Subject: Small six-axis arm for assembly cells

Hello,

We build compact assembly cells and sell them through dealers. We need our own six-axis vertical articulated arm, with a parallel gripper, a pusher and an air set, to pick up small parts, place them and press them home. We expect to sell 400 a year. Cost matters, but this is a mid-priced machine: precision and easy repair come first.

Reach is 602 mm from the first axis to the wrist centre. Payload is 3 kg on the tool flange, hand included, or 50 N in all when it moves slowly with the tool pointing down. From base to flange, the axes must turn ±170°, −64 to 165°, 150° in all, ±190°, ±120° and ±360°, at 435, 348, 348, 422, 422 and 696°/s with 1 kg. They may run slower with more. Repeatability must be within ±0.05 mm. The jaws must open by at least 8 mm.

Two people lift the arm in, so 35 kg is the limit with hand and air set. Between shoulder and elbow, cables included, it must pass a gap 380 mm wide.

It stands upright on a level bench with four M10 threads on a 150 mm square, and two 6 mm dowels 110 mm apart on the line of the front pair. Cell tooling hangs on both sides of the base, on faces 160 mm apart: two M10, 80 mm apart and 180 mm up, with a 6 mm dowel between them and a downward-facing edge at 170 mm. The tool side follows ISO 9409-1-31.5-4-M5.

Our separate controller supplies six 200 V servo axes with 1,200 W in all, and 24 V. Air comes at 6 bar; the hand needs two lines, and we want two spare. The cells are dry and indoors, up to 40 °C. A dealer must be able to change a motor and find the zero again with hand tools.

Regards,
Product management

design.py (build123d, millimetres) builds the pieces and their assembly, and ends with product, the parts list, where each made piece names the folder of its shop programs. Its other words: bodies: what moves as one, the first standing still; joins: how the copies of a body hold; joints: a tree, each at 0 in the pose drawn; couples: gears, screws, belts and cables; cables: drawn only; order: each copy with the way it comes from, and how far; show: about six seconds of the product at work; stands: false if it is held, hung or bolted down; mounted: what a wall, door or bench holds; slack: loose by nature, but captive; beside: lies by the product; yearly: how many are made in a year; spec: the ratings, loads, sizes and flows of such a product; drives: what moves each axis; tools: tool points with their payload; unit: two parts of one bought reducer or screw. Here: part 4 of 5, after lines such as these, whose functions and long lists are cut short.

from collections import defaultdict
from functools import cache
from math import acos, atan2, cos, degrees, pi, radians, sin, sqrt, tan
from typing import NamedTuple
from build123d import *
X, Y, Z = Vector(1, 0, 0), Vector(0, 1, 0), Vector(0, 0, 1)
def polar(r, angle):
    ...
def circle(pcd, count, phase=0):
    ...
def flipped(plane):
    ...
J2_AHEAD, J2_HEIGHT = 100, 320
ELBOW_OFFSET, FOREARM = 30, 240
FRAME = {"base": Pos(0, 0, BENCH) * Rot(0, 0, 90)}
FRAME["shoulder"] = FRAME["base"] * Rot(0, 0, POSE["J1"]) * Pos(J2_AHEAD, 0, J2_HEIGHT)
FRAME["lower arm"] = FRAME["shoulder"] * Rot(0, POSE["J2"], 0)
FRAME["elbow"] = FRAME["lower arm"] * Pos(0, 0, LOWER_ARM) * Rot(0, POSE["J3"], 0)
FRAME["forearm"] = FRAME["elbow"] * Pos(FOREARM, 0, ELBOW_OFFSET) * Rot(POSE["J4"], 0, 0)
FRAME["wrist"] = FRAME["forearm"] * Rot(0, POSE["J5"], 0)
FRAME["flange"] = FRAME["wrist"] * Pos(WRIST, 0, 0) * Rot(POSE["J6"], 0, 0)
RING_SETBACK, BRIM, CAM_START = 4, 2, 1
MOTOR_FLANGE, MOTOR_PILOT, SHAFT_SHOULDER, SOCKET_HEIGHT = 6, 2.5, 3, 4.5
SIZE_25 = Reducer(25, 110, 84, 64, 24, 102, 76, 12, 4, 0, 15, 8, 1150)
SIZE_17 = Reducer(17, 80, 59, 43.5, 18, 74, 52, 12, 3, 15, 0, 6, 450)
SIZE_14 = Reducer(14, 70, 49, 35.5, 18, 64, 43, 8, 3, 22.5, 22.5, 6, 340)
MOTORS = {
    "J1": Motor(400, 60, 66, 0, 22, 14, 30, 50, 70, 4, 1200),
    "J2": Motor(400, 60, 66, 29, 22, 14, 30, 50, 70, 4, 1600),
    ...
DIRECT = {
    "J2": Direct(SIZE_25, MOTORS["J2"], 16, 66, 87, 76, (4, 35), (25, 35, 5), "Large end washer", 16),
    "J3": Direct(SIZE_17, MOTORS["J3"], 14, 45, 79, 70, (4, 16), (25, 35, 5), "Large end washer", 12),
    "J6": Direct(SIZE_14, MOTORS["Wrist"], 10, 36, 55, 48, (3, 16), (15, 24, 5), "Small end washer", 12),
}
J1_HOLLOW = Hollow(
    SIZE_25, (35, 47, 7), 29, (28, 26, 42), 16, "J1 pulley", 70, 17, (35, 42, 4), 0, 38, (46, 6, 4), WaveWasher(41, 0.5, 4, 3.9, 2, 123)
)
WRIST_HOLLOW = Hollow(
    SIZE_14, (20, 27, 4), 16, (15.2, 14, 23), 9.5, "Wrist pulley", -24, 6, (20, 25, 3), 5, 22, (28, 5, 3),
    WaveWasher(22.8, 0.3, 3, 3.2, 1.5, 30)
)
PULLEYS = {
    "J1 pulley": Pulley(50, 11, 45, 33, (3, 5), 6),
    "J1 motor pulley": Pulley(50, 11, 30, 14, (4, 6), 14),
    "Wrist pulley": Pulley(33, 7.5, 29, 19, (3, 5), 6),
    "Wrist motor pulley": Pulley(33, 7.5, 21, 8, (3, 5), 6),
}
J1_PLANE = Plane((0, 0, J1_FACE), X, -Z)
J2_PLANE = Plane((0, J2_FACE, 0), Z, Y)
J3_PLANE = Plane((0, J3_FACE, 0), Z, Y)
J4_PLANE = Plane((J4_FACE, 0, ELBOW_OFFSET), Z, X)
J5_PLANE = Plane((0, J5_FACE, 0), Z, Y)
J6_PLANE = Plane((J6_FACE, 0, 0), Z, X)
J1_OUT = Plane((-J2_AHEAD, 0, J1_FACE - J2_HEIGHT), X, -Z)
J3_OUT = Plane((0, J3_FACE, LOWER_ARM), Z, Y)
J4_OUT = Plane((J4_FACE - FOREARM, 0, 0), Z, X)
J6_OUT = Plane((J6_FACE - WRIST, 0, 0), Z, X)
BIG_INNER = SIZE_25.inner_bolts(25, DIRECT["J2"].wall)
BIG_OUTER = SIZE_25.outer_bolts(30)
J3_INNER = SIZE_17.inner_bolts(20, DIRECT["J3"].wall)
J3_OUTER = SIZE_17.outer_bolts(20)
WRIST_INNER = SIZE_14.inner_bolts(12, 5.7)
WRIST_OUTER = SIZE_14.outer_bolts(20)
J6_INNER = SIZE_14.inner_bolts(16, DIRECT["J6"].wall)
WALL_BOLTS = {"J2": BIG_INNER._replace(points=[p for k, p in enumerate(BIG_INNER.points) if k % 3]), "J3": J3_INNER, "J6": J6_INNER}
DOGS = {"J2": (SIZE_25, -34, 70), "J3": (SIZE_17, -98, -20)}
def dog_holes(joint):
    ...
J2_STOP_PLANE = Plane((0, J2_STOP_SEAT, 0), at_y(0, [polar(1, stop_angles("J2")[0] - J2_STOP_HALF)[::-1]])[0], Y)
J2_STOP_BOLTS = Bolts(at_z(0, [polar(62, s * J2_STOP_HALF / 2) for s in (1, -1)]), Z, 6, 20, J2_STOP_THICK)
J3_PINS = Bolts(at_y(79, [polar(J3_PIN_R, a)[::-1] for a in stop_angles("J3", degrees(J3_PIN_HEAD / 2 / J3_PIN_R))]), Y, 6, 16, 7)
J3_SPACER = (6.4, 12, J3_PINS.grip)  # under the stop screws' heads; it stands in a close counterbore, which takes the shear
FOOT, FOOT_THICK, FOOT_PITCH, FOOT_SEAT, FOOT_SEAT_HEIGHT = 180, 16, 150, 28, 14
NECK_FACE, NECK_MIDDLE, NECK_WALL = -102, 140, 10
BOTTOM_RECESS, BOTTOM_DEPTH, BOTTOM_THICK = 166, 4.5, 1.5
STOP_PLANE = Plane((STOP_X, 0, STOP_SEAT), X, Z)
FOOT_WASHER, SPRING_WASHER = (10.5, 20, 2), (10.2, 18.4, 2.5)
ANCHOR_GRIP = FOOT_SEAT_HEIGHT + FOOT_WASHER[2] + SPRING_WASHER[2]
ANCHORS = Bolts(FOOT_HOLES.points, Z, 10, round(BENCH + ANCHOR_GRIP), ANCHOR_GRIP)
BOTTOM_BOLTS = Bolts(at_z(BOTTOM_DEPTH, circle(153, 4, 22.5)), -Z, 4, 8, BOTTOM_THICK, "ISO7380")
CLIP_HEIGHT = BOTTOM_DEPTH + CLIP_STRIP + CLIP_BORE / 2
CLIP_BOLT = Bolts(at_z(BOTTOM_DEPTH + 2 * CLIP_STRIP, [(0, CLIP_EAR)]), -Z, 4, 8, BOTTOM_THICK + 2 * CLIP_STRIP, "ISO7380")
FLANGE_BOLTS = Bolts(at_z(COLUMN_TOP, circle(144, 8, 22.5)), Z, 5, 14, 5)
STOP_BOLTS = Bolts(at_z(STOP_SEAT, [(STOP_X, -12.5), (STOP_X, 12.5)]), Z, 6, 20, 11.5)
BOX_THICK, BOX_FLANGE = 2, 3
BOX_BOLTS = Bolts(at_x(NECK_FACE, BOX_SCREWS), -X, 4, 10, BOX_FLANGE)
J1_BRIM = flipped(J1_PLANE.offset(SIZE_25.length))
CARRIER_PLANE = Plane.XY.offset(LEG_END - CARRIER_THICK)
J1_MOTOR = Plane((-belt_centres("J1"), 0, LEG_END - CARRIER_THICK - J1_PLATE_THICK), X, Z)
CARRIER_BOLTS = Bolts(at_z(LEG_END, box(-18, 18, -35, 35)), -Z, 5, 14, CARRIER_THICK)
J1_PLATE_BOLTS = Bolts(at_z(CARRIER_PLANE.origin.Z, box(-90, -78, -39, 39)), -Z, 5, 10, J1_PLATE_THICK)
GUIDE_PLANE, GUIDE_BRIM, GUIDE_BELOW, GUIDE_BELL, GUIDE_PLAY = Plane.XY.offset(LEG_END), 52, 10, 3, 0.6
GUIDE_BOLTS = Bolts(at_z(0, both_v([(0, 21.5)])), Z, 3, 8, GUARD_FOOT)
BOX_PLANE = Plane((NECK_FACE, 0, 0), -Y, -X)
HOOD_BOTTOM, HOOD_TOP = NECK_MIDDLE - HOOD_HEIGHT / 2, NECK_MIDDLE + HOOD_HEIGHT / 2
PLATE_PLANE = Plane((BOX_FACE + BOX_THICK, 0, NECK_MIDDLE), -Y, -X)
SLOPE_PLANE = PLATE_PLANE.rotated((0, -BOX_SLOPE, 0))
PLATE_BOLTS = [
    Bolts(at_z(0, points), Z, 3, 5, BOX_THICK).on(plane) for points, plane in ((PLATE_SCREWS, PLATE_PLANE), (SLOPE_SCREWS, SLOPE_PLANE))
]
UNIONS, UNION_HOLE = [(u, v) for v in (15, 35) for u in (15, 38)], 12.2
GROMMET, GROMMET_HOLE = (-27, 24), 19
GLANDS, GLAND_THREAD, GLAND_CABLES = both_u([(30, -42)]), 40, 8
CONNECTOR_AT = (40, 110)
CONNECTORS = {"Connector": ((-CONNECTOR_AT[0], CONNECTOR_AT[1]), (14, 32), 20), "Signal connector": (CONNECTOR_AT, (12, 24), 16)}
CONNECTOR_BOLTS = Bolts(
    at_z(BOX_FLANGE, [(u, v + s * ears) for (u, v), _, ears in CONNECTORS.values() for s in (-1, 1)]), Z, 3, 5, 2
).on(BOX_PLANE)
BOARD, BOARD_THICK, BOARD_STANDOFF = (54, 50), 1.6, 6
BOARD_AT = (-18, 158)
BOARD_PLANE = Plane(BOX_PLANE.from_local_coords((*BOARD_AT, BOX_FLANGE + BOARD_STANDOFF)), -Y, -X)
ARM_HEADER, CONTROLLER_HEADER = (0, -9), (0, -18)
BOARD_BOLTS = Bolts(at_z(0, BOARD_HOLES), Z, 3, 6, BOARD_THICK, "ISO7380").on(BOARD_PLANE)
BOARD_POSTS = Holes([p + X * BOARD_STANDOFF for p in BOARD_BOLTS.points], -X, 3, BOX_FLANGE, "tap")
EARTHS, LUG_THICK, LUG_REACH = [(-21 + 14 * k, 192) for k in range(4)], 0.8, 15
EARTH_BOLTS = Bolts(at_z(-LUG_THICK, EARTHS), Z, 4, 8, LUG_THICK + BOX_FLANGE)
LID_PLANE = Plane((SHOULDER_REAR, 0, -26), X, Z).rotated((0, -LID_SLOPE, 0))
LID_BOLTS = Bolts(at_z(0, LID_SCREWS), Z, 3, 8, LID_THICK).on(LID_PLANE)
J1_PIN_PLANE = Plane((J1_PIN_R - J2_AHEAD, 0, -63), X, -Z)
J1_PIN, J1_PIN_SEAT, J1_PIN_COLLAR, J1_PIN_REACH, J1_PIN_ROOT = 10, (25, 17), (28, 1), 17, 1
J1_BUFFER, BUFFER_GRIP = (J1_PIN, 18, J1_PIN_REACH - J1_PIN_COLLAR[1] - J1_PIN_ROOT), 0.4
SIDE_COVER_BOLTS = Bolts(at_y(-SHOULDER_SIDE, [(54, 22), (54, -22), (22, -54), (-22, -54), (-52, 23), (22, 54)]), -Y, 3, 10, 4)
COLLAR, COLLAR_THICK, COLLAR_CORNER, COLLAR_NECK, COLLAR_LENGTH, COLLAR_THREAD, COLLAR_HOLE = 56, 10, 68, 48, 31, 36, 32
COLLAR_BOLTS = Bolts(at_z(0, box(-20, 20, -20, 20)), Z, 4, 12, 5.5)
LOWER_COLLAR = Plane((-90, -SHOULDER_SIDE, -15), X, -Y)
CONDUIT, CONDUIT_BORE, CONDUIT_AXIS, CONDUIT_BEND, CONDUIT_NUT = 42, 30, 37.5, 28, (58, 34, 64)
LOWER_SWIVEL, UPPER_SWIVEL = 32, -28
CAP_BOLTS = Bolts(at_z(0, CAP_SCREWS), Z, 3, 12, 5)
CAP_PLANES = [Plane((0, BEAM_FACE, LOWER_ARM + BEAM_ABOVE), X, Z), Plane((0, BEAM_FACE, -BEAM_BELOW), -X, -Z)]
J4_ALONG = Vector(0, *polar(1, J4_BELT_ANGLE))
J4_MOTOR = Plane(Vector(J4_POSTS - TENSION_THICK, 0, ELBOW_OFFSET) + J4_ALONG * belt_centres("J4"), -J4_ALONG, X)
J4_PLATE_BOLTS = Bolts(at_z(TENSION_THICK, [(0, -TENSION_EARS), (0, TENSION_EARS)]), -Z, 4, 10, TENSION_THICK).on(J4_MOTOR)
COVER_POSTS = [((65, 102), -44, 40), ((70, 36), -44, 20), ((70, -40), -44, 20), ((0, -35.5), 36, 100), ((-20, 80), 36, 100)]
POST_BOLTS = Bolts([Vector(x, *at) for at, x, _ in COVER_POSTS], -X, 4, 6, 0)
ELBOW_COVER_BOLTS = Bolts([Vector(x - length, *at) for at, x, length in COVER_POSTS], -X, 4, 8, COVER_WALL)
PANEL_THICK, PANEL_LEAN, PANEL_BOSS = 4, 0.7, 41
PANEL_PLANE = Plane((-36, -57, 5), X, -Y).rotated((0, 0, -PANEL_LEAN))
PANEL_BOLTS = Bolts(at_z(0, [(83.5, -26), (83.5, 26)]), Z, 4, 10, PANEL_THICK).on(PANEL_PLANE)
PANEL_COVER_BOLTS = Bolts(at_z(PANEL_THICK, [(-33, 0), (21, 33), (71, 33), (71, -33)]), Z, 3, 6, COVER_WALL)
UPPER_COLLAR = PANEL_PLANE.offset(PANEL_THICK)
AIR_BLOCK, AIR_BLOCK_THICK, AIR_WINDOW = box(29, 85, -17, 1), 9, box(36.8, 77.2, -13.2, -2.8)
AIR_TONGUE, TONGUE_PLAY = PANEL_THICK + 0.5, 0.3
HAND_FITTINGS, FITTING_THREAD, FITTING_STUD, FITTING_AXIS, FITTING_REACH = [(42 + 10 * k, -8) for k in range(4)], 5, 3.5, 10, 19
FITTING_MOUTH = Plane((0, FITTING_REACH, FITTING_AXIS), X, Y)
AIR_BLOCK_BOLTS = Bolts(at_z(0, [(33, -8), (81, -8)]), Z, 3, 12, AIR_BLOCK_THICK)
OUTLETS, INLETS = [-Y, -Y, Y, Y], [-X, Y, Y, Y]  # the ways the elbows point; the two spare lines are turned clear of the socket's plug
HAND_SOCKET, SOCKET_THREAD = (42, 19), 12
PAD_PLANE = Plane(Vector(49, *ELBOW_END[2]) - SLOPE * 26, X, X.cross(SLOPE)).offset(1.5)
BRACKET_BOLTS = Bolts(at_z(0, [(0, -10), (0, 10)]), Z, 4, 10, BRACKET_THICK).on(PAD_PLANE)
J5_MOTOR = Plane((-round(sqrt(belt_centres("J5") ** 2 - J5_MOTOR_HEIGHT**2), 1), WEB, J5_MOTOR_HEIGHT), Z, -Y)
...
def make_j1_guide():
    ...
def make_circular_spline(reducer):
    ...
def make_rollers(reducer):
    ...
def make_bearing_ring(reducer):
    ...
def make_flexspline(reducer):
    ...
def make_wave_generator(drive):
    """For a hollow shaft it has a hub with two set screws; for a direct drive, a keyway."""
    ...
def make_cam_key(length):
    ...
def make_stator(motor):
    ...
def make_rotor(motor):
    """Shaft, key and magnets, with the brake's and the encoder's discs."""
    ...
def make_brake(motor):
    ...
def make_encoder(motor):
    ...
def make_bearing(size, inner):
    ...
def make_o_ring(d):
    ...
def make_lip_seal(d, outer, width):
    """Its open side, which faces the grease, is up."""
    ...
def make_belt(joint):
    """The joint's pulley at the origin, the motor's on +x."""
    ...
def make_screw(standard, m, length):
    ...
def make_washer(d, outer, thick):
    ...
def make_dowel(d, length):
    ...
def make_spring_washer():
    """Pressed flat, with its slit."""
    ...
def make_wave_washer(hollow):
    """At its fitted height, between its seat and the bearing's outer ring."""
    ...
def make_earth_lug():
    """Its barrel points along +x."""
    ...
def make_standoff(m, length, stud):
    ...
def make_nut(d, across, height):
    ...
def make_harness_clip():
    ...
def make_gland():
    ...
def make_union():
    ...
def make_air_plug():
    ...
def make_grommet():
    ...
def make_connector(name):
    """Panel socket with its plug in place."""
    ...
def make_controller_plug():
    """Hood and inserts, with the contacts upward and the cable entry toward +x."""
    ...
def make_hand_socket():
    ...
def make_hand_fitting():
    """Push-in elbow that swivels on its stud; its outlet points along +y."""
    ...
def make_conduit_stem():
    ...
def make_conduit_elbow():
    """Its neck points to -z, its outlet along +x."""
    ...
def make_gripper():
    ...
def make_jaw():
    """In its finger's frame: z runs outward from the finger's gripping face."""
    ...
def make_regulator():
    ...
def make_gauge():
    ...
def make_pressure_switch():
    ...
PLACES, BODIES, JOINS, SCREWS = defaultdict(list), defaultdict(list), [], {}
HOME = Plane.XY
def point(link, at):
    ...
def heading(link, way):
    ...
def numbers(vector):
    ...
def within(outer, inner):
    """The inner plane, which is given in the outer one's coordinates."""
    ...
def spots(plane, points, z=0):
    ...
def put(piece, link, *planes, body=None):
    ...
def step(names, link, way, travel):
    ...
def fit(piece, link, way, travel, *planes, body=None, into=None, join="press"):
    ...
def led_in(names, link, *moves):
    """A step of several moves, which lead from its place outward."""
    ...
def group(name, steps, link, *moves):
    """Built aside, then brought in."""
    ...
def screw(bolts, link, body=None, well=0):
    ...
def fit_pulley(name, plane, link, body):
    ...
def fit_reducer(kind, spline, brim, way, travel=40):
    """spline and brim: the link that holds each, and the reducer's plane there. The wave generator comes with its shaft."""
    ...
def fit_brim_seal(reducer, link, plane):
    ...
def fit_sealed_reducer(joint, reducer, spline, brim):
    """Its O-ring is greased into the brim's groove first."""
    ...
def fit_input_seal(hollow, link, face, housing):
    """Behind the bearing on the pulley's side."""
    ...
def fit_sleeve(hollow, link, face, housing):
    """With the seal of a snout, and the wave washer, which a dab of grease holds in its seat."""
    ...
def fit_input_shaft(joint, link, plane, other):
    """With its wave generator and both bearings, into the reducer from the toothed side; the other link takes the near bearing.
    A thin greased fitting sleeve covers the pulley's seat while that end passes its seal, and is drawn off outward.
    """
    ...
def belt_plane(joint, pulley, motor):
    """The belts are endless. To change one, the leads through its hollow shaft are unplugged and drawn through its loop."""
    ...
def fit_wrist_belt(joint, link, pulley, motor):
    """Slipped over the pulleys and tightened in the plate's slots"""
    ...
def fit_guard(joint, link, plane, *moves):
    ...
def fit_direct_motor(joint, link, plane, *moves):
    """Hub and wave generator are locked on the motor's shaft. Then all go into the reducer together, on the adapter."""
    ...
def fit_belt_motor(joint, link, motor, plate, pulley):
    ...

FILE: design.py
def fit_nuts(bolts, link):
    return [fit("Nut M4", link, -bolts.way, 10, *[Plane(p, z_dir=-bolts.way) for p in bolts.points]), screw(bolts, link)]


def fit_arm_reducer(joint, spline, plane, bolts):
    reducer = DOGS[joint][0]
    plain = bolts._replace(points=[p for p in bolts.points if p not in dog_holes(joint)])
    return [
        *fit_sealed_reducer(joint, reducer, spline, ("lower arm", plane)),
        screw(plain.on(plane), "lower arm"),
        fit(f"{joint} stop dog", "lower arm", -Y, 15, plane.offset(RING_SETBACK)),
        screw(dog_bolts(joint).on(plane), "lower arm"),
    ]


def fit_wrist_reducer(joint, link, plane, driving, input_plane):
    """At J4 and J5, into the driven housing: sleeve, reducer and input shaft."""
    return [
        *fit_sleeve(WRIST_HOLLOW, link, flipped(plane.offset(SIZE_14.length)), link.capitalize()),
        *fit_sealed_reducer(joint, SIZE_14, (driving, J4_PLANE if joint == "J4" else J5_PLANE), (link, plane)),
        screw(WRIST_OUTER.on(plane), link),
        *fit_input_shaft(joint, link, Plane(FRAME[link].inverse() * FRAME[driving] * input_plane.location), driving),
    ]


def fit_swivel(name):
    link, _, plane = SWIVELS[name]
    return step(put("Conduit stem", link, plane) + put("Conduit elbow", link, plane, body=name), link, plane.z_dir, 14)


def fitting_planes(z, up, ways):
    """Of the air block's elbows on one of its faces."""
    return [within(UPPER_COLLAR, Plane((*at, z), way.cross(up), up)) for at, way in zip(HAND_FITTINGS, ways)]


def fit_with_nuts(piece, nut, link, plane, points, thick):
    """Through a sheet that lies on the plane."""
    return [
        fit(piece, link, plane.z_dir, 16, *spots(plane, points, thick)),
        fit(nut, link, -plane.z_dir, 16, *map(flipped, spots(plane, points)))
    ]

def fit_anchors(side):
    bolts = ANCHORS._replace(points=[p for p in ANCHORS.points if p.Y * side > 0])
    heights = {"Foot washer": FOOT_SEAT_HEIGHT, "Spring washer": ANCHOR_GRIP - SPRING_WASHER[2]}
    washers = [put(piece, "base", *[Plane(p + Z * z) for p in bolts.points]) for piece, z in heights.items()]
    return [led_in(names, "base", Z * (bolts.length + 1), Y * side * 350) for names in (*washers, screw(bolts, "base")["put"])]


def toward(plane, target):
    """The same plane, with its x toward a point."""
    way = target - plane.origin
    return Plane(plane.origin, way - plane.z_dir * way.dot(plane.z_dir), plane.z_dir)


def swivelled(collar, angle):
    return within(collar, Plane((0, 0, COLLAR_LENGTH), polar(1, angle), Z))


def jaw_plane(side):
    """The open jaw's gripping face."""
    return within(GRIPPER_PLANE, Plane((0, side * JAW_STROKE, UPRIGHT_THICK + GRIPPER_THICK / 2), X, Y * side))


J1_INPUT, J4_INPUT = Plane(J1_PLANE.origin, polar(1, -45), -Z), Plane(J4_PLANE.origin, -Y, X)
J1_PULLEY = J1_INPUT.offset(J1_HOLLOW.hub_end - PULLEYS["J1 pulley"].length)
J1_MOTOR_PULLEY = J1_MOTOR.offset(SHAFT_SHOULDER)
WRIST_MOTOR_PULLEY = MOTORS["J5"].reach - PULLEYS["Wrist motor pulley"].length
LUG_PLANES = [Plane(BOX_PLANE.from_local_coords(at), -Z, X) for at in EARTHS]
OUTLET_PLANES = fitting_planes(AIR_BLOCK_THICK, Z, OUTLETS)
# The conduit's elbows turn on their stems: link, collar, and the elbow as it stands
SWIVELS = {
    "lower swivel": ("shoulder", LOWER_COLLAR, swivelled(LOWER_COLLAR, LOWER_SWIVEL)),
    "upper swivel": ("elbow", UPPER_COLLAR, swivelled(UPPER_COLLAR, UPPER_SWIVEL))
}
FRAME |= {name: FRAME[link] for name, (link, *_) in SWIVELS.items()}

ORDER = [
    # Pedestal and J1
    fit("Pedestal", "base", Z, 0),
    fit("Stop block", "base", Z, 40, STOP_PLANE),
    screw(STOP_BOLTS, "base"),
    *group("J1 gear", [
        fit("J1 flange", "base", Z, 0),
        fit_input_seal(J1_HOLLOW, "base", J1_BRIM, "J1 flange"),
        *fit_sealed_reducer("J1", SIZE_25, ("shoulder", J1_OUT), ("base", J1_PLANE)),
        screw(BIG_OUTER.on(J1_PLANE), "base"),
        *fit_input_shaft("J1", "base", J1_INPUT, "shoulder"),
        *fit_pulley("J1 pulley", J1_PULLEY, "base", "J1 input"),
    ], "base", Z * 80),
    screw(FLANGE_BOLTS, "base"),
    # The belt goes in through the neck with the motor, and is lifted onto the J1 pulley
    *group("J1 motor", [
        *fit_belt_motor("J1", "base", J1_MOTOR, Plane.XY.offset(J1_MOTOR.origin.Z), J1_MOTOR_PULLEY),
        fit("J1 carrier", "base", X, 80, CARRIER_PLANE),
        screw(J1_PLATE_BOLTS, "base"),
        fit("J1 guide", "base", Z, 20, GUIDE_PLANE),
        screw(GUIDE_BOLTS.on(GUIDE_PLANE), "base"),
        fit("J1 belt", "base", Z, 12, belt_plane("J1", J1_PULLEY, J1_MOTOR)),
    ], "base", Z * -12, X * -140),
    screw(CARRIER_BOLTS, "base"),
    # Shoulder
    *group("shoulder", [
        fit("Shoulder", "shoulder", Z, 0),
        *fit_sleeve(J1_HOLLOW, "shoulder", J1_OUT, "Shoulder"),
        fit("J1 stop pin", "shoulder", -Z, 20, J1_PIN_PLANE, into="Shoulder-1"),
        fit("J1 buffer", "shoulder", -Z, 17, J1_PIN_PLANE.offset(J1_PIN_COLLAR[1] + J1_PIN_ROOT), into="J1 stop pin-1"),
        fit("J2 stop", "shoulder", Y, 10, J2_STOP_PLANE),
        screw(J2_STOP_BOLTS.on(J2_STOP_PLANE), "shoulder"),
    ], "shoulder", Z * 90),
    screw(BIG_INNER.on(J1_OUT), "shoulder"),
    # Lower arm, with the reducers of J2 and J3
    *group("lower arm", [
        fit("Beam", "lower arm", Y, 0),
        *fit_arm_reducer("J2", ("shoulder", J2_PLANE), J2_PLANE, BIG_OUTER),
        *fit_arm_reducer("J3", ("elbow", J3_PLANE), J3_OUT, J3_OUTER),
    ], "lower arm", Y * 30),
    screw(WALL_BOLTS["J2"].on(J2_PLANE), "shoulder"),
    *fit_direct_motor("J2", "shoulder", J2_PLANE, Y * -170),
    # Elbow, forearm and J4
    *group("elbow", [
        fit("Elbow", "elbow", Y, 0),
        fit_input_seal(WRIST_HOLLOW, "elbow", J4_PLANE, "Elbow"),
        fit("J3 spacer", "elbow", Y, 10, *[Plane(p, z_dir=Y) for p in J3_PINS.points]),
        screw(J3_PINS, "elbow"),
    ], "elbow", Y * -30),
    screw(J3_INNER.on(J3_PLANE), "elbow"),
    *group("forearm", [
        fit("Forearm", "forearm", X, 0),
        fit_input_seal(WRIST_HOLLOW, "forearm", J5_PLANE, "Forearm"),
        *fit_wrist_reducer("J4", "forearm", J4_OUT, "elbow", J4_INPUT),
    ], "forearm", X * 45),
    screw(WRIST_INNER.on(J4_PLANE), "elbow"),
    *fit_pulley("Wrist pulley", J4_INPUT.offset(WRIST_HOLLOW.hub_end), "elbow", "J4 input"),
    *group("J4 motor", fit_belt_motor("J4", "elbow", J4_MOTOR, J4_MOTOR, flipped(J4_MOTOR.offset(MOTORS["J4"].reach))), "elbow", X * -110),
    # The belt comes in on the motor's pulley, and passes the J4 pulley's flange while the loose motor is pushed toward it
    fit_wrist_belt("J4", "elbow", J4_PLANE.offset(WRIST_HOLLOW.hub_end), J4_MOTOR),
    screw(J4_PLATE_BOLTS, "elbow"),
    *fit_guard("J4", "elbow", J4_PLANE, X * -18, J4_ALONG * -5, X * -100),
    *fit_direct_motor("J3", "elbow", J3_PLANE, Y * -34, X * -120),
    # Wrist, J5 and J6
    *group("wrist", [
        fit("Wrist", "wrist", Y, 0),
        fit("Stop pin", "wrist", -Y, 8, Plane(J5_PIN_HOLE.points[0] + Y * J5_PIN_HOLE.depth, z_dir=-Y), into="Wrist-1"),
        *fit_wrist_reducer("J5", "wrist", J5_PLANE, "forearm", J5_PLANE),
    ], "wrist", Y * 45),
    screw(WRIST_INNER.on(J5_PLANE), "forearm"),
    *fit_pulley("Wrist pulley", J5_PLANE.offset(WRIST_HOLLOW.hub_end), "forearm", "J5 input"),
    *group("J5 motor", fit_belt_motor("J5", "forearm", J5_MOTOR, J5_PLATE, J5_MOTOR.offset(WRIST_MOTOR_PULLEY)), "forearm", Y * -125),
    screw(J5_PLATE_BOLTS, "forearm"),
    fit_wrist_belt("J5", "forearm", J5_PLANE.offset(WRIST_HOLLOW.hub_end), J5_MOTOR),
    *fit_guard("J5", "forearm", J5_PLANE, Y * -30),
    *group("J6 gear", [
        fit("J6 plate", "wrist", X, 0, J6_PLANE),
        fit_reducer("J6", ("wrist", J6_PLANE), ("flange", J6_OUT), J6_OUT.z_dir),
        screw(J6_INNER.on(J6_PLANE), "wrist"),
        *fit_direct_motor("J6", "wrist", J6_PLANE, X * -25),
    ], "wrist", X * 110),
    screw(J6_PLATE_BOLTS.on(J6_PLANE), "wrist"),
    fit_brim_seal(SIZE_14, "flange", J6_OUT),
    fit("Tool flange", "flange", X, 10, J6_OUT),
    screw(TOOL_BOLTS.on(J6_OUT), "flange"),
    # Hand panel, connector box and the conduit's fittings
    *group("hand panel", [
        fit("Hand panel", "elbow", -Y, 0, PANEL_PLANE),
        # The elbows go in one by one, each tightened from the row's free end
        *group("air block", [
            fit("Air block", "elbow", PANEL_PLANE.z_dir, 0, UPPER_COLLAR),
            *[fit("Hand fitting", "elbow", plane.z_dir, 8, plane) for plane in OUTLET_PLANES],
        ], "elbow", PANEL_PLANE.z_dir * 10),
        screw(AIR_BLOCK_BOLTS.on(UPPER_COLLAR), "elbow"),
        *[fit("Hand fitting", "elbow", plane.z_dir, 8, plane) for plane in fitting_planes(-AIR_TONGUE, -Z, INLETS)],
        *fit_with_nuts("Hand socket", "Thin nut", "elbow", PANEL_PLANE, [HAND_SOCKET], PANEL_THICK),
        fit("Collar", "elbow", PANEL_PLANE.z_dir, 5, UPPER_COLLAR),
        screw(COLLAR_BOLTS._replace(length=10).on(UPPER_COLLAR), "elbow"),
    ], "elbow", PANEL_PLANE.z_dir * 20),
    screw(PANEL_BOLTS, "elbow"),
    fit("Collar", "shoulder", -Y, 5, LOWER_COLLAR),
    screw(COLLAR_BOLTS.on(LOWER_COLLAR), "shoulder"),
    *group("box", [
        fit("Box flange", "base", -X, 0, BOX_PLANE),
        fit("Box hood", "base", -X, 5, into="Box flange-1", join="weld"),
        fit("Box floor", "base", -Z, 5, Plane((NECK_FACE - BOX_FLANGE, 0, HOOD_BOTTOM)), into="Box flange-1", join="weld"),
        fit("Box rim", "base", -X, 15, into="Box hood-1", join="weld"),
        fit("Earth lug", "base", X, 10, *LUG_PLANES),
        *fit_nuts(EARTH_BOLTS.on(BOX_PLANE), "base"),
        *[fit(name, "base", -X, 70, *spots(BOX_PLANE, [at], BOX_FLANGE)) for name, (at, *_) in CONNECTORS.items()],
        screw(CONNECTOR_BOLTS, "base"),
        fit("Board standoff", "base", -X, 70, *[Plane(p, z_dir=-X) for p in BOARD_POSTS.points]),
        led_in(put("Battery board", "base", BOARD_PLANE), "base", X * -10, Y * -12, X * -60),
        screw(BOARD_BOLTS, "base"),
    ], "base", X * -15),
    screw(BOX_BOLTS, "base"),
    *group("connector plate", [
        fit("Connector plate", "base", -X, 0),
        *fit_with_nuts("Air union", "Thin nut", "base", PLATE_PLANE, UNIONS, BOX_THICK),
        *fit_with_nuts("Gland", "Gland nut", "base", SLOPE_PLANE, GLANDS, BOX_THICK),
        fit("Grommet", "base", -X, 8, *spots(PLATE_PLANE, [GROMMET], BOX_THICK)),
    ], "base", X * -40),
    *[screw(bolts, "base") for bolts in PLATE_BOLTS],
    # The unions' collets grip the plugs
    *[
        fit("Air plug", "base", -X, 12, plane, into=f"Air union-{k + 1}")
        for k, plane in enumerate(spots(PLATE_PLANE, UNIONS[:2], BOX_THICK + 13.5))
    ],
    # Covers
    *group("bottom cover", [
        fit("Bottom cover", "base", -Z, 0, Plane.XY.offset(BOTTOM_DEPTH - BOTTOM_THICK)),
        fit("Harness clip", "base", Z, 10),
        *fit_nuts(CLIP_BOLT, "base"),
    ], "base", Z * -32),
    screw(BOTTOM_BOLTS, "base"),
    fit("Shoulder lid", "shoulder", LID_PLANE.z_dir, 10, LID_PLANE),
    screw(LID_BOLTS, "shoulder"),
    fit("Side cover", "shoulder", -Y, 10),
    screw(SIDE_COVER_BOLTS, "shoulder"),
    *[
        each for plane in CAP_PLANES
        for each in (fit("Beam cap", "lower arm", plane.z_dir, 10, plane), screw(CAP_BOLTS.on(plane), "lower arm", well=20))
    ],
    *[fit(f"Standoff {length}", "elbow", -X, 10, Plane((x, *at), z_dir=-X)) for at, x, length in COVER_POSTS],
    fit("Elbow cover", "elbow", -X, 160),
    screw(ELBOW_COVER_BOLTS, "elbow"),
    screw(PANEL_COVER_BOLTS.on(PANEL_PLANE), "elbow"),
    *[fit_swivel(name) for name in SWIVELS],
    *[
        fit("Air plug", "elbow", plane.y_dir, 12, within(plane, FITTING_MOUTH), into=f"Hand fitting-{k + 1}")
        for k, plane in enumerate(OUTLET_PLANES[:2])
    ],
    fit("Forearm lid", "forearm", Z, 10, LIDS["Forearm lid"][3]),
    screw(TOP_LID_BOLTS, "forearm"),
    fit("Long cover", "forearm", -Y, 30),
    screw(LONG_COVER_BOLTS, "forearm"),
    fit("Short cover", "forearm", Y, 15),
    screw(SHORT_COVER_BOLTS, "forearm"),
    fit("Wrist lid", "wrist", Y, 10),
    screw(WRIST_LID_BOLTS, "wrist"),
    fit("Wrist plate", "wrist", Y, 10, LIDS["Wrist plate"][3]),
    screw(WRIST_PLATE_BOLTS, "wrist"),
    # The air set and the hand
    fit("Accessory bracket", "elbow", PAD_PLANE.z_dir, 10),
    screw(BRACKET_BOLTS, "elbow"),
    *group("air set", [
        fit("Accessory plate", "elbow", Z, 0, ACCESSORY_PLANE),
        step(put("Regulator", "elbow", HOME) + put("Gauge", "elbow", HOME), "elbow", Z, 20),
        *fit_nuts(REGULATOR_BOLTS, "elbow"),
        fit("Pressure switch", "elbow", Z, 20),
        *fit_nuts(SWITCH_BOLTS, "elbow"),
    ], "elbow", Z * 25),
    screw(ACCESSORY_BOLTS, "elbow"),
    *group("hand", [
        fit("Hand plate", "flange", X, 0, HAND_PLANE),
        fit("Upright", "flange", -Z, 10, GRIPPER_PLANE),
        screw(UPRIGHT_BOLTS.on(GRIPPER_PLANE), "flange"),
        fit("Gusset", "flange", -X, 20, GUSSET_PLANE),
        *[screw(bolts, "flange") for bolts in GUSSET_BOLTS],
        fit("Pusher post", "flange", X, 5, PUSHER_PLANE),
        screw(PUSHER_BOLTS, "flange"),
        fit("Pusher blade", "flange", X, 5, PUSHER_END),
        fit("Pusher pad", "flange", X, 5, PUSHER_END),
        screw(BLADE_BOLTS.on(PUSHER_END), "flange"),
        step(
            put("Gripper", "flange", GRIPPER_PLANE) + put("Jaw", "flange", jaw_plane(1), body="jaw 1") + put(
                "Jaw", "flange", jaw_plane(-1), body="jaw 2"
            ),
            "flange", -Z, 10
        ),
        screw(GRIPPER_BOLTS.on(GRIPPER_PLANE), "flange"),
        *[
            each for body, plane in (("jaw 1", jaw_plane(1)), ("jaw 2", jaw_plane(-1)))
            for each in (fit("Finger", "flange", X, 20, plane, body=body), screw(FINGER_BOLTS.on(plane), "flange", body))
        ],
        *group("hand adapter", [
            fit("Hand adapter", "flange", X, 0, HAND_PLANE),
            *[
                fit("Hand pin", "flange", X * holes.way.Z, 7, *[
                    within(HAND_PLANE, Plane(p - holes.way * holes.depth, X, holes.way)) for p in holes.points
                ], into="Hand adapter-1")
                for holes in HAND_ADAPTER_DOWELS
            ],
        ], "flange", X * -10),
    ], "flange", X * 10),
    screw(HAND_BOLTS.on(HAND_PLANE), "flange"),
    # Onto the bench
    *fit_anchors(1),
    *fit_anchors(-1),
    fit("Controller plug", "base", Z, 10, PLUG_PLANE),
]

# ---------------------------------------------------------------- cables

# The arm's leads have no jacket: their fine-stranded 300 V ETFE cores lie loose in a braid, so that each twists on its own.
# A power lead holds three phases and earth, of 0.75 mm2 (J1, J2), 0.5 (J3) or 0.3 (J4 to J6), and a brake pair of 0.2 mm2.
POWER = {"J1": 5, "J2": 5, "J3": 4.5, "J4": 4, "J5": 4, "J6": 4}
THIN, HAND_LEAD, EARTH_CORE, TUBE, MAINS, WRAPPED, LANE = 3, 4.5, 1.5, 4, 12, 6, 4.8
MAINS_LOOK, POWER_LOOK, SIGNAL_LOOK, TUBE_LOOK = "#8f8b82 plastic", "orange plastic", "green plastic", "white plastic"
EARTH_LOOK = "#9ec41f plastic"


def along(link, *stations, plane=HOME):
    """A cable's stations, each a point and a heading, in a link's frame or on a plane there."""
    return [
        (link, point(link, plane.from_local_coords(at)), heading(link, plane.from_local_coords(way) - plane.origin)) for at, way in stations
    ]


def back(stations):
    return [(link, at, -way) for link, at, way in reversed(stations)]


def lane(stations, u, v):
    """A run beside the stations: its offset turns with each bend."""
    before = stations[0][2]
    side = before.cross(heading(stations[0][0], Y)).normalized()
    offset, run = side * u + before.cross(side) * v, []
    for link, at, way in stations:
        offset -= (before + way) * (offset.dot(way) / (1 + before.dot(way)))
        run.append((link, at + offset, way))
        before = way
    return run


def cable(d, finish, *runs):
    return {"d": d, "finish": finish, "through": [[link, numbers(at), numbers(way)] for run in runs for link, at, way in run]}


def socket(joint, lead, slant=-X):
    link, plane = MOTOR_PLANES[joint]
    return along(link, (MOTORS.get(joint, MOTORS["Wrist"]).socket(lead), slant), plane=plane)


def through_elbow(swivel):
    """From the collar to the conduit's end."""
    link, _, plane = SWIVELS[swivel]
    return along(link, ((0, 0, -COLLAR_LENGTH), Z), plane=plane) + along(
        swivel, ((0, 0, CONDUIT_AXIS - CONDUIT_BEND), Z), ((CONDUIT_BEND, 0, CONDUIT_AXIS), X), ((CONDUIT_NUT[2], 0, CONDUIT_AXIS), X),
        plane=plane
    )


MOTOR_PLANES = {
    "J1": ("base", J1_MOTOR), "J2": ("shoulder", within(J2_PLANE, motor_plane("J2"))), "J3": ("elbow", within(J3_PLANE, motor_plane("J3"))),
    "J4": ("elbow", J4_MOTOR), "J5": ("forearm", J5_MOTOR), "J6": ("wrist", within(J6_PLANE, motor_plane("J6"))),
}
# The harness is clipped at the bottom of a loop, twists on its way up through the J1 sleeve, and climbs in the conduit to the elbow.
# Its ties on both sides of each further joint, and the leads' latching plugs, are left undrawn
TO_SHOULDER = [
    *along(
        "base", ((-44, 0, 62), (0.2, 0, -1)), ((0, 0, CLIP_HEIGHT), X), ((44, 0, 62), Z), ((22, 0, 110), (-0.6, 0, 0.8)), ((0, 0, 165), Z),
        ((0, 0, 195), Z)
    ),
    *along("shoulder", ((-J2_AHEAD, 0, -41), Z)),
]
SPAN_AT = Vector(64, -150, 113)  # 277 of conduit: with its elbows free to turn, the joints' ranges ask for 257
SPAN = along("lower arm", (SPAN_AT, Z))
TO_ELBOW = [
    *TO_SHOULDER, *along("shoulder", ((-97, -26, -15), (0.2, -1, 0))), *through_elbow("lower swivel"), *SPAN,
    *back(through_elbow("upper swivel"))
]
# The wrist's leads hang in a free loop from the collar to the J4 sleeve, and lie loose from there over the J5 guard to the J5 sleeve
# and round the J6 motor. So J4 twists 210 of lead, and J5 200.
TO_FOREARM = [
    *along(
        "elbow", ((-41, -39, 27), (0, 0.5, 1)), ((-37, -21, 46), (0.4, 0.8, 0.7)), ((-18, -11, 56), (1, 0.3, 0)),
        ((8, -4, 45), (1, 0.2, -0.5)), ((32, 0, 31.5), (1, 0, -0.45)), ((46, 0, ELBOW_OFFSET), X)
    ),
    *along("forearm", ((-158, 0, 0), X))
]
TO_WRIST = [
    *along(
        "forearm", ((-143, -18, 6), (0, -1, 0.4)), ((-145, -52, 27), (0, -1, 0.5)), ((-124, -71, 39), X),
        ((-62, -81, 32), (1, -0.2, -0.35)), ((-12, -87, 0), X), ((0, -75, 0), Y)
    ),
    *along("wrist", ((0, -34.7, 0), Y))
]
LANES = iter([[LANE * c for c in at] for at in circle(2 * sqrt(3), 6, 30) + circle(2, 6) + [(0, 0), (2, 0), (-2, 0)]])


def from_connector(side, k):
    """Side 1 is the power connector, side -1 the signal connector."""
    y = side * CONNECTOR_AT[0]
    return along(
        "base", ((NECK_FACE + 6, y + LANE * (k % 2 - 0.5), 100 + LANE * (k // 2)), X),
        ((-70, y - side * (3 + LANE * (k % 2)), 82 + 3 * (k // 2)), (0.6, -0.35 * side, -0.7))
    )


def down_the_neck(y, z, y_below):
    return along("base", ((-105, y, z), X), ((-92, y, z - 13), -Z), ((-92, y_below, 106), -Z), ((-72, y_below / 2, 78), (1, 0, -0.6)))


def from_board(k):
    u, v = BOARD_AT[0] + ARM_HEADER[0], BOARD_AT[1] + ARM_HEADER[1]
    y = -u + 3.2 * (k - 2.5)
    return along("base", ((BOARD_PLANE.origin.X, y, v), X)) + down_the_neck(y, v, y)


def from_union(u, v):
    y, upper = -u + (2.2 if v > UNIONS[0][1] else -2.2), NECK_MIDDLE + v
    return along("base", ((u, v, BOX_THICK - 8), -Z), plane=PLATE_PLANE) + down_the_neck(y, upper, y * 0.7)


def from_lug(k, shift=0):
    return along("base", ((LUG_REACH - 4, shift, 2.3), X), ((LUG_REACH + 3, shift, 2.3), X), plane=LUG_PLANES[k])


def to_hand_socket():
    u, v = HAND_SOCKET
    return along("elbow", ((u / 2, v / 2, -17), (u, v, 0)), ((u, v, -4), Z), ((u, v, -3), Z), plane=PANEL_PLANE)


def to_air_block(k):
    """Across the inside of the hand panel, into one of the block's inner elbows."""
    (u, v), way = HAND_FITTINGS[k], INLETS[k]
    axis, sweep = Vector(u, v, PANEL_THICK - AIR_TONGUE - FITTING_AXIS), [((u - 16, 27 + k, -2 - 4 * k), X)] * (way is Y)
    return along("elbow", *sweep, (axis + way * FITTING_REACH, -way), (axis + way * 6, -way), plane=PANEL_PLANE)


def coiled(k):
    """One of the controller's cables, from its plug to its gland."""
    turns = [(1 + quarter / 4, 90 * quarter - 90) for quarter in range(11)]
    loops = [
        (
            COIL + Vector(*polar(68 + 13 * k + 7 * sin(radians(angle) + 2 * turn), angle), MAINS * turn - 5 + 2 * k),
            Vector(*polar(1, angle + 90), 0)
        )
        for turn, angle in turns
    ]
    u = (GLANDS[0][0] + GLAND_CABLES * (1 if k in (0, 3) else -1)) * (1 if k > 1 else -1)
    return [
        *along("base", ((PLUG[0] / 2 + 16, 13 * (k % 2 - 0.5), 17 + 13 * (k // 2)), X), plane=PLUG_PLANE),
        *back(along(
            "base", ((-184 - 4 * k, 16 + 6 * k - u, 46), (-0.15, 0.45 + 0.15 * k, -0.85)), ((-166 - 12 * k, 112, 7), (0.4, 1, 0)), *loops,
            ((-165 - 4 * k, 415 + 6 * k, 40 + 4 * k), (-1, 0.1, 0))
        )),
        *along("base", ((u, GLANDS[0][1], 36), -Z), ((u, GLANDS[0][1], 18), -Z), plane=SLOPE_PLANE),
    ]


def from_air_block(k):
    return along("elbow", ((0, 6, FITTING_AXIS), Y), (FITTING_MOUTH.origin, Y), plane=OUTLET_PLANES[k])


def to_gripper(k):
    """Port 0 shuts the jaws, port 1 opens them.

    The two tubes are last tied at the pressure switch. From there 530 of each lie free, in a loop and beside the forearm:
    the wrist asks for 350 in a straight line, and the rest goes round it.
    """
    port, shift, middle = GRIPPER_PORTS[k], 5 * k, UPRIGHT_THICK + GRIPPER_THICK / 2
    return [
        *along(
            "elbow", ((86, 25 - shift, 202), (0.3, 0, 1)), ((112, 24 - shift, 242), (1, -0.1, 0)),
            ((140 + shift, 14 - shift, 202), (0.1, -0.45, -1)), ((136 + shift, -44 - shift, 136), (0.1, -0.7, -0.7))
        ),
        *along("forearm", ((-84 + shift, -100 - shift, 24), (0.3, -0.1, -1)), ((-58 + shift, -70 - shift, -92 - shift), (0.3, 0.6, -0.5))),
        *along("flange", ((port, 52, middle), -Y), ((port, GRIPPER_FITTING - 8, middle), -Y), plane=GRIPPER_PLANE),
    ]

POWER_RUNS = {
    "J1": along("base", ((NECK_FACE + 6, 40, 120), X), ((-70, 42, 120), X), ((-24, 42, 120), X), ((-7, 27, 120), -Y)),
    "J2": from_connector(1, 0) + lane(TO_SHOULDER, *next(LANES)) + along("shoulder", ((-76, 0, -2), (1, 0, 0.6))),
    "J3": from_connector(1, 1) + lane(TO_ELBOW, *next(LANES)) + along("elbow", ((-49, 6, 12), Y)),
    "J4": from_connector(1, 2) + lane(TO_ELBOW, *next(LANES)) + along(
        "elbow", ((-40, -22, 38), (0.3, 0.8, 0.7)), ((-20, 4, 44), (0.5, 1, 0))
    ),
    "J5": from_connector(1, 3) + lane(TO_ELBOW, *next(LANES)) + lane(TO_FOREARM, 2, -2) + along(
        "forearm", ((-144, -2, 14), Z), ((-144, -2, 36), Z), ((-133, -1, 48), X)
    ),
    "J6": from_connector(1, 4) + lane(TO_ELBOW, *next(LANES)) + lane(TO_FOREARM, -2, 2) + lane(TO_WRIST, 0, 1.8) + along(
        "wrist", ((0, -22.7, 13.8), Z), ((0, -22.7, 19.6), Z), ((0, -10.7, 31.6), Y), ((-8, 24.5, 31.6), Y), ((-8, 36.5, 19.6), -Z)
    ),
}


def earth_core(k, joint):
    """From its screw into the motor's power lead, inside whose braid it runs on to the motor's frame."""
    lug, shift = 1 + k // 2, EARTH_CORE * (k % 2 - 0.5)
    down = along("base", ((-91, 14 - 3 * k, 156), -Z), ((-91, 20 - 2 * k, 134 if joint == "J1" else 108), (0, 0.5, -1)))
    return cable(EARTH_CORE, EARTH_LOOK, from_lug(lug, shift), down, POWER_RUNS[joint][1:], socket(joint, "power"))


CABLES = [
    # From the controller: motor power, encoders, brakes, control signals
    cable(MAINS, MAINS_LOOK, coiled(0), along("base", ((NECK_FACE - 8, 40, 112), (1, 0.05, 0.3)))),
    cable(MAINS, MAINS_LOOK, coiled(1), along("base", ((NECK_FACE - 15, -BOARD_AT[0], 133), (0.5, 0, 0.9)))),
    cable(MAINS, MAINS_LOOK, coiled(2), along("base", ((NECK_FACE - 8, -37, 116), (1, -0.5, 0.7)))),
    cable(MAINS, "black rubber", coiled(3), along("base", ((NECK_FACE - 8, -40, 104), X))),
    cable(
        THIN, "black rubber",
        along("base", ((NECK_FACE - 8, -44, 120), (-1, 0, 1)), ((-134, 0, 140), Y), ((NECK_FACE - 8, 44, 124), (1, 0, -1)))
    ),
    # Protective earth, from the power connector to its own screw; the box's flange leads it on to the screws of the motors' earth cores
    cable(THIN, EARTH_LOOK, along("base", ((NECK_FACE + 6, 44, 123), X), ((-91.5, 36, 140), (0, -0.3, 1))), back(from_lug(0))),
    *[earth_core(k, joint) for k, joint in enumerate(POWER)],
    # Power and brake leads
    *[cable(d, POWER_LOOK, POWER_RUNS[joint], socket(joint, "power")) for joint, d in POWER.items()],
    # Encoder leads
    cable(THIN, SIGNAL_LOOK, from_board(0), along("base", ((-30, -12, 74), X), ((-10, -11.4, 89), Z)), socket("J1", "encoder")),
    cable(
        THIN, SIGNAL_LOOK, from_board(1), lane(TO_SHOULDER, *next(LANES)), along("shoulder", ((-76, -26, -14), (0.7, -1, 0))),
        socket("J2", "encoder")
    ),
    cable(
        THIN, SIGNAL_LOOK, from_board(2), lane(TO_ELBOW, *next(LANES)),
        along("elbow", ((-49, -39, 13), (-1, 0.3, 0)), ((-63, -33, 0), -Z), ((-50, -27, -12.6), X)), socket("J3", "encoder")
    ),
    cable(
        THIN, SIGNAL_LOOK, from_board(3), lane(TO_ELBOW, *next(LANES)), along("elbow", ((-54, -14, 24), (-0.3, 1, 0.4))),
        socket("J4", "encoder")
    ),
    cable(
        THIN, SIGNAL_LOOK, from_board(4), lane(TO_ELBOW, *next(LANES)), lane(TO_FOREARM, 2, 2),
        along("forearm", ((-143, 4, 14), (0, 0.3, 1)), ((-142, 18, 36), (0, 0.7, 1)), ((-122, 40, 48), (1, 0.5, 0))),
        socket("J5", "encoder")
    ),
    cable(
        THIN, SIGNAL_LOOK, from_board(5), lane(TO_ELBOW, *next(LANES)), lane(TO_FOREARM, -2, -2), lane(TO_WRIST, 0, -1.8),
        along(
            "wrist", ((-2, -22.7, -13), (-0.3, 0, -1)), ((-14, -11, -29), (-0.6, 1, -0.2)), ((-48, 24.5, -23.2), Y),
            ((-52.5, 33.5, -15.4), (-0.5, 0, 0.87))
        ),
        socket("J6", "encoder")
    ),
    # Signals and air for the hand
    cable(HAND_LEAD, MAINS_LOOK, from_connector(-1, 2), lane(TO_ELBOW, *next(LANES)), to_hand_socket()),
    *[cable(TUBE, TUBE_LOOK, from_union(*union), lane(TO_ELBOW, *next(LANES)), to_air_block(k)) for k, union in enumerate(UNIONS)],
    cable(CONDUIT, "black plastic", through_elbow("lower swivel")[-1:], SPAN, back(through_elbow("upper swivel")[-1:])),
    # The cell's valve feeds lines 3 and 4 in turn; lines 1 and 2 are spare and plugged.
    # Line 3 shuts the gripper, through the regulator and past the pressure switch; line 4 opens it.
    cable(
        TUBE, "black rubber", from_air_block(2),
        along(
            "elbow", ((24, -82, 120), Z), ((4, -16, 192), (-0.3, 1, 0.3)), (REGULATOR + (-REGULATOR_PORTS + 4, -36, 52), (-0.2, 1, 0)),
            (REGULATOR + (-REGULATOR_PORTS, 0, 16), -Z), (REGULATOR + (-REGULATOR_PORTS, 0, 4), -Z)
        )
    ),
    cable(
        TUBE, "yellow plastic",
        along(
            "elbow", (REGULATOR + (REGULATOR_PORTS, 0, 4), Z), (REGULATOR + (REGULATOR_PORTS, 0, 16), Z), ((12, 74, 212), (-0.1, -0.15, 1)),
            ((54, 50, 264), (1, -0.4, 0)), ((102, 32, 224), (0.15, 0.1, -1)), ((108, 50, 191), (0, 0.6, -1)),
            (SWITCH_TEE + X * 16, -X), (SWITCH_TEE + X * 8, -X)
        )
    ),
    cable(
        TUBE, "black rubber",
        along("elbow", (SWITCH_TEE - X * 8, -X), (SWITCH_TEE - X * 15, -X), ((44, 44, 174), -Y), ((62, 26, 180), (1, 0, 0.3))),
        to_gripper(0)
    ),
    cable(
        TUBE, "black rubber", from_air_block(3), along("elbow", ((36, -80, 130), Z), ((42, -10, 194), (0.3, 1, 0))),
        to_gripper(1)
    ),
    # The switch's lead in its white wrap, tied along the conduit; it turns back to the hand socket
    cable(
        WRAPPED, TUBE_LOOK,
        along(
            "elbow", (SWITCH + (0, -12, -7), -Y), ((62, 10, 160), (-0.4, -1, 0)), ((29, -70, 155), (-0.4, -1, -0.4)),
            ((-14, -158, 62), (-0.2, -0.5, -1))
        ),
        along(
            "lower arm", ((0, -182, 258), -Z), ((25, -168, 205), (0.5, 0, -1)), ((62, -181, 120), (0.3, 0, -1)),
            ((86, -180, 90), (1, 0.3, 0)), ((104, -172, 125), Z), ((52, -150, 248), (-0.6, 0.4, 0.8))
        ),
        along("elbow", ((*HAND_SOCKET, 26), -Z), ((*HAND_SOCKET, PANEL_THICK + 2), -Z), plane=PANEL_PLANE)
    ),
]

# ---------------------------------------------------------------- assembly


def copies(piece, shape):
    return [place * shape for place in PLACES[piece]]


if __name__ == "__main__":
    assembly = Compound(children=[
        *copies("Pedestal", make_pedestal()),  # Pedestal
        *copies("Stop block", make_stop_block()),  # Stop block
        *copies("J1 flange", make_j1_flange()),  # J1 flange
        *copies("J1 input shaft", make_input_shaft(J1_HOLLOW)),  # J1 input shaft
        *copies("J1 pulley", make_pulley("J1 pulley")),  # J1 pulley
        *copies("J1 motor plate", make_j1_motor_plate()),  # J1 motor plate
        *copies("J1 motor pulley", make_pulley("J1 motor pulley")),  # J1 motor pulley
        *copies("J1 carrier", make_j1_carrier()),  # J1 carrier
        *copies("J1 guide", make_j1_guide()),  # J1 guide
        *copies("J1 sleeve", make_sleeve(J1_HOLLOW)),  # J1 sleeve
        *copies("Shoulder", make_shoulder()),  # Shoulder
        *copies("J1 stop pin", make_j1_stop_pin()),  # J1 stop pin
        *copies("J2 stop", make_j2_stop()),  # J2 stop
        *copies("Beam", make_beam()),  # Beam
        *copies("J2 stop dog", make_stop_dog("J2")),  # J2 stop dog
        *copies("J3 stop dog", make_stop_dog("J3")),  # J3 stop dog
        *copies("J2 adapter", make_adapter("J2")),  # J2 adapter
        *copies("J2 hub", make_hub("J2")),  # J2 hub
        *copies("Large end washer", make_end_washer("Large end washer")),  # Large end washer
        *copies("Elbow", make_elbow()),  # Elbow
        *copies("Forearm", make_forearm()),  # Forearm
        *copies("Wrist sleeve", make_sleeve(WRIST_HOLLOW)),  # Wrist sleeve
        *copies("Wrist input shaft", make_input_shaft(WRIST_HOLLOW)),  # Wrist input shaft
        *copies("Wrist pulley", make_pulley("Wrist pulley")),  # Wrist pulley
        *copies("Tension plate", make_tension_plate()),  # Tension plate
        *copies("Wrist motor pulley", make_pulley("Wrist motor pulley")),  # Wrist motor pulley
        *copies("J4 guard", make_guard("J4")),  # J4 guard
        *copies("J5 guard", make_guard("J5")),  # J5 guard
        *copies("J3 adapter", make_adapter("J3")),  # J3 adapter
        *copies("J3 hub", make_hub("J3")),  # J3 hub
        *copies("Wrist", make_wrist()),  # Wrist
        *copies("J6 plate", make_j6_plate()),  # J6 plate
        *copies("J6 adapter", make_adapter("J6")),  # J6 adapter
        *copies("J6 hub", make_hub("J6")),  # J6 hub
        *copies("Small end washer", make_end_washer("Small end washer")),  # Small end washer
        *copies("Tool flange", make_tool_flange()),  # Tool flange
        *copies("Hand panel", make_hand_panel()),  # Hand panel
        *copies("Air block", make_air_block()),  # Air block
        *copies("Collar", make_collar()),  # Collar
        *copies("Box flange", make_box_flange()),  # Box flange
        *copies("Box hood", make_box_hood()),  # Box hood
        *copies("Box floor", make_box_floor()),  # Box floor
        *copies("Box rim", make_box_rim()),  # Box rim
        *copies("Battery board", make_battery_board()),  # Battery board
        *copies("Connector plate", make_connector_plate()),  # Connector plate
        *copies("Bottom cover", make_bottom_cover()),  # Bottom cover
        *copies("Shoulder lid", make_lid("Shoulder lid")),  # Shoulder lid
        *copies("Side cover", make_side_cover()),  # Side cover
        *copies("Beam cap", make_beam_cap()),  # Beam cap
        *copies("Elbow cover", make_elbow_cover()),  # Elbow cover
        *copies("Forearm lid", make_lid("Forearm lid")),  # Forearm lid
        *copies("Long cover", make_long_cover()),  # Long cover
        *copies("Short cover", make_short_cover()),  # Short cover
        *copies("Wrist lid", make_wrist_lid()),  # Wrist lid
        *copies("Wrist plate", make_lid("Wrist plate")),  # Wrist plate
        *copies("Accessory bracket", make_accessory_bracket()),  # Accessory bracket
        *copies("Accessory plate", make_accessory_plate()),  # Accessory plate
        *copies("Hand plate", make_hand_plate()),  # Hand plate
        *copies("Upright", make_upright()),  # Upright
        *copies("Gusset", make_gusset()),  # Gusset
        *copies("Pusher post", make_pusher_post()),  # Pusher post
        *copies("Pusher blade", make_pusher_blade()),  # Pusher blade
        *copies("Pusher pad", make_pusher_pad()),  # Pusher pad
        *copies("Finger", make_finger()),  # Finger
        *copies("Hand adapter", make_hand_adapter()),  # Hand adapter
        *copies("J1 wave generator", make_wave_generator(J1_HOLLOW)),  # J1 wave generator
        *copies("Large bearing outer ring", make_bearing(J1_HOLLOW.bearing, inner=False)),  # Large bearing outer ring
        *copies("Large bearing inner ring", make_bearing(J1_HOLLOW.bearing, inner=True)),  # Large bearing inner ring
        *copies("O-ring 89", make_o_ring(89)),  # O-ring 89
        *copies("J1 circular spline", make_circular_spline(SIZE_25)),  # J1 circular spline
        *copies("J1 rollers", make_rollers(SIZE_25)),  # J1 rollers
        *copies("J1 bearing ring", make_bearing_ring(SIZE_25)),  # J1 bearing ring
        *copies("J1 flexspline", make_flexspline(SIZE_25)),  # J1 flexspline
        *copies("J1 stator", make_stator(MOTORS["J1"])),  # J1 stator
        *copies("J1 encoder", make_encoder(MOTORS["J1"])),  # J1 encoder
        *copies("J1 rotor", make_rotor(MOTORS["J1"])),  # J1 rotor
        *copies("J1 belt", make_belt("J1")),  # J1 belt
        *copies("Lip seal 35", make_lip_seal(*J1_HOLLOW.seal)),  # Lip seal 35
        *copies("Large wave washer", make_wave_washer(J1_HOLLOW)),  # Large wave washer
        *copies("J1 buffer", make_washer(*J1_BUFFER)),  # J1 buffer
        *copies("J2 circular spline", make_circular_spline(SIZE_25)),  # J2 circular spline
        *copies("J2 rollers", make_rollers(SIZE_25)),  # J2 rollers
        *copies("J2 bearing ring", make_bearing_ring(SIZE_25)),  # J2 bearing ring
        *copies("J2 flexspline", make_flexspline(SIZE_25)),  # J2 flexspline
        *copies("O-ring 64", make_o_ring(64)),  # O-ring 64
        *copies("J3 circular spline", make_circular_spline(SIZE_17)),  # J3 circular spline
        *copies("J3 rollers", make_rollers(SIZE_17)),  # J3 rollers
        *copies("J3 bearing ring", make_bearing_ring(SIZE_17)),  # J3 bearing ring
        *copies("J3 flexspline", make_flexspline(SIZE_17)),  # J3 flexspline
        *copies("Lip seal 25", make_lip_seal(*DIRECT["J2"].seal)),  # Lip seal 25
        *copies("O-ring 63.5", make_o_ring(63.5)),  # O-ring 63.5
        *copies("J2 stator", make_stator(MOTORS["J2"])),  # J2 stator
        *copies("J2 brake", make_brake(MOTORS["J2"])),  # J2 brake
        *copies("J2 encoder", make_encoder(MOTORS["J2"])),  # J2 encoder
        *copies("J2 rotor", make_rotor(MOTORS["J2"])),  # J2 rotor
        *copies("J2 wave generator", make_wave_generator(DIRECT["J2"])),  # J2 wave generator
        *copies("Cam key 8", make_cam_key(8)),  # Cam key 8
        *copies("Cam key 6", make_cam_key(6)),  # Cam key 6
        *copies("Lip seal 20", make_lip_seal(*WRIST_HOLLOW.seal)),  # Lip seal 20
        *copies("J3 spacer", make_washer(*J3_SPACER)),  # J3 spacer
        *copies("Small wave washer", make_wave_washer(WRIST_HOLLOW)),  # Small wave washer
        *copies("Wrist wave generator", make_wave_generator(WRIST_HOLLOW)),  # Wrist wave generator
        *copies("Small bearing outer ring", make_bearing(WRIST_HOLLOW.bearing, inner=False)),  # Small bearing outer ring
        *copies("Small bearing inner ring", make_bearing(WRIST_HOLLOW.bearing, inner=True)),  # Small bearing inner ring
        *copies("O-ring 54", make_o_ring(54)),  # O-ring 54
        *copies("Wrist circular spline", make_circular_spline(SIZE_14)),  # Wrist circular spline
        *copies("Wrist rollers", make_rollers(SIZE_14)),  # Wrist rollers
        *copies("Wrist bearing ring", make_bearing_ring(SIZE_14)),  # Wrist bearing ring
        *copies("Wrist flexspline", make_flexspline(SIZE_14)),  # Wrist flexspline
        *copies("J4 stator", make_stator(MOTORS["J4"])),  # J4 stator
        *copies("J4 brake", make_brake(MOTORS["J4"])),  # J4 brake
        *copies("J4 encoder", make_encoder(MOTORS["J4"])),  # J4 encoder
        *copies("J4 rotor", make_rotor(MOTORS["J4"])),  # J4 rotor
        *copies("J4 belt", make_belt("J4")),  # J4 belt
        *copies("O-ring 42.5", make_o_ring(42.5)),  # O-ring 42.5
        *copies("J3 stator", make_stator(MOTORS["J3"])),  # J3 stator
        *copies("J3 brake", make_brake(MOTORS["J3"])),  # J3 brake
        *copies("J3 encoder", make_encoder(MOTORS["J3"])),  # J3 encoder
        *copies("J3 rotor", make_rotor(MOTORS["J3"])),  # J3 rotor
        *copies("J3 wave generator", make_wave_generator(DIRECT["J3"])),  # J3 wave generator
        *copies("Stop pin", make_dowel(*J5_STOP_PIN)),  # Stop pin
        *copies("J5 stator", make_stator(MOTORS["J5"])),  # J5 stator
        *copies("J5 brake", make_brake(MOTORS["J5"])),  # J5 brake
        *copies("J5 encoder", make_encoder(MOTORS["J5"])),  # J5 encoder
        *copies("J5 rotor", make_rotor(MOTORS["J5"])),  # J5 rotor
        *copies("Wrist stator", make_stator(MOTORS["Wrist"])),  # Wrist stator
        *copies("Wrist brake", make_brake(MOTORS["Wrist"])),  # Wrist brake
        *copies("Wrist encoder", make_encoder(MOTORS["Wrist"])),  # Wrist encoder
        *copies("Wrist rotor", make_rotor(MOTORS["Wrist"])),  # Wrist rotor
        *copies("J5 belt", make_belt("J5")),  # J5 belt
        *copies("J6 circular spline", make_circular_spline(SIZE_14)),  # J6 circular spline
        *copies("J6 rollers", make_rollers(SIZE_14)),  # J6 rollers
        *copies("J6 bearing ring", make_bearing_ring(SIZE_14)),  # J6 bearing ring
        *copies("J6 flexspline", make_flexspline(SIZE_14)),  # J6 flexspline
        *copies("J6 wave generator", make_wave_generator(DIRECT["J6"])),  # J6 wave generator
        *copies("Lip seal 15", make_lip_seal(*DIRECT["J6"].seal)),  # Lip seal 15
        *copies("O-ring 33.5", make_o_ring(33.5)),  # O-ring 33.5
        *copies("Hand socket", make_hand_socket()),  # Hand socket
        *copies("Thin nut", make_nut(SOCKET_THREAD, 14, 3)),  # Thin nut
        *copies("Hand fitting", make_hand_fitting()),  # Hand fitting
        *copies("Earth lug", make_earth_lug()),  # Earth lug
        *copies("Nut M4", make_nut(4, 7, 3.2)),  # Nut M4
        *copies("Connector", make_connector("Connector")),  # Connector
        *copies("Signal connector", make_connector("Signal connector")),  # Signal connector
        *copies("Board standoff", make_standoff(3, BOARD_STANDOFF, 3)),  # Board standoff
        *copies("Air union", make_union()),  # Air union
        *copies("Gland", make_gland()),  # Gland
        *copies("Gland nut", make_nut(GLAND_THREAD, 46, 5)),  # Gland nut
        *copies("Grommet", make_grommet()),  # Grommet
        *copies("Air plug", make_air_plug()),  # Air plug
        *copies("Harness clip", make_harness_clip()),  # Harness clip
        *copies("Standoff 40", make_standoff(4, 40, POST_BOLTS.length)),  # Standoff 40
        *copies("Standoff 20", make_standoff(4, 20, POST_BOLTS.length)),  # Standoff 20
        *copies("Standoff 100", make_standoff(4, 100, POST_BOLTS.length)),  # Standoff 100
        *copies("Conduit stem", make_conduit_stem()),  # Conduit stem
        *copies("Conduit elbow", make_conduit_elbow()),  # Conduit elbow
        *copies("Regulator", make_regulator()),  # Regulator
        *copies("Gauge", make_gauge()),  # Gauge
        *copies("Pressure switch", make_pressure_switch()),  # Pressure switch
        *copies("Gripper", make_gripper()),  # Gripper
        *copies("Jaw", make_jaw()),  # Jaw
        *copies("Hand pin", make_dowel(*HAND_PIN)),  # Hand pin
        *copies("Foot washer", make_washer(*FOOT_WASHER)),  # Foot washer
        *copies("Spring washer", make_spring_washer()),  # Spring washer
        *copies("Controller plug", make_controller_plug()),  # Controller plug
        *copies("Set screw M3x3", make_screw("ISO4026", 3, 3)),  # Set screw M3x3
        *copies("Set screw M3x5", make_screw("ISO4026", 3, 5)),  # Set screw M3x5
        *copies("Set screw M4x4", make_screw("ISO4026", 4, 4)),  # Set screw M4x4
        *copies("Set screw M4x6", make_screw("ISO4026", 4, 6)),  # Set screw M4x6
        *copies("Screw M3x5", make_screw("ISO4762", 3, 5)),  # Screw M3x5
        *copies("Screw M3x6", make_screw("ISO4762", 3, 6)),  # Screw M3x6
        *copies("Screw M3x8", make_screw("ISO4762", 3, 8)),  # Screw M3x8
        *copies("Screw M3x10", make_screw("ISO4762", 3, 10)),  # Screw M3x10
        *copies("Screw M3x12", make_screw("ISO4762", 3, 12)),  # Screw M3x12
        *copies("Screw M3x16", make_screw("ISO4762", 3, 16)),  # Screw M3x16
        *copies("Screw M3x20", make_screw("ISO4762", 3, 20)),  # Screw M3x20
        *copies("Screw M3x25", make_screw("ISO4762", 3, 25)),  # Screw M3x25
        *copies("Screw M4x6", make_screw("ISO4762", 4, 6)),  # Screw M4x6
        *copies("Screw M4x8", make_screw("ISO4762", 4, 8)),  # Screw M4x8
        *copies("Screw M4x10", make_screw("ISO4762", 4, 10)),  # Screw M4x10
        *copies("Screw M4x12", make_screw("ISO4762", 4, 12)),  # Screw M4x12
        *copies("Screw M4x14", make_screw("ISO4762", 4, 14)),  # Screw M4x14
        *copies("Screw M4x16", make_screw("ISO4762", 4, 16)),  # Screw M4x16
        *copies("Screw M4x25", make_screw("ISO4762", 4, 25)),  # Screw M4x25
        *copies("Screw M4x30", make_screw("ISO4762", 4, 30)),  # Screw M4x30
        *copies("Screw M4x35", make_screw("ISO4762", 4, 35)),  # Screw M4x35
        *copies("Screw M5x10", make_screw("ISO4762", 5, 10)),  # Screw M5x10
        *copies("Screw M5x12", make_screw("ISO4762", 5, 12)),  # Screw M5x12
        *copies("Screw M5x14", make_screw("ISO4762", 5, 14)),  # Screw M5x14
        *copies("Screw M5x16", make_screw("ISO4762", 5, 16)),  # Screw M5x16
        *copies("Screw M5x30", make_screw("ISO4762", 5, 30)),  # Screw M5x30
        *copies("Screw M6x16", make_screw("ISO4762", 6, 16)),  # Screw M6x16
        *copies("Screw M6x20", make_screw("ISO4762", 6, 20)),  # Screw M6x20
        *copies("Screw M10x30", make_screw("ISO4762", 10, 30)),  # Screw M10x30
        *copies("Button screw M3x6", make_screw("ISO7380", 3, 6)),  # Button screw M3x6
        *copies("Button screw M4x8", make_screw("ISO7380", 4, 8)),  # Button screw M4x8
    ])
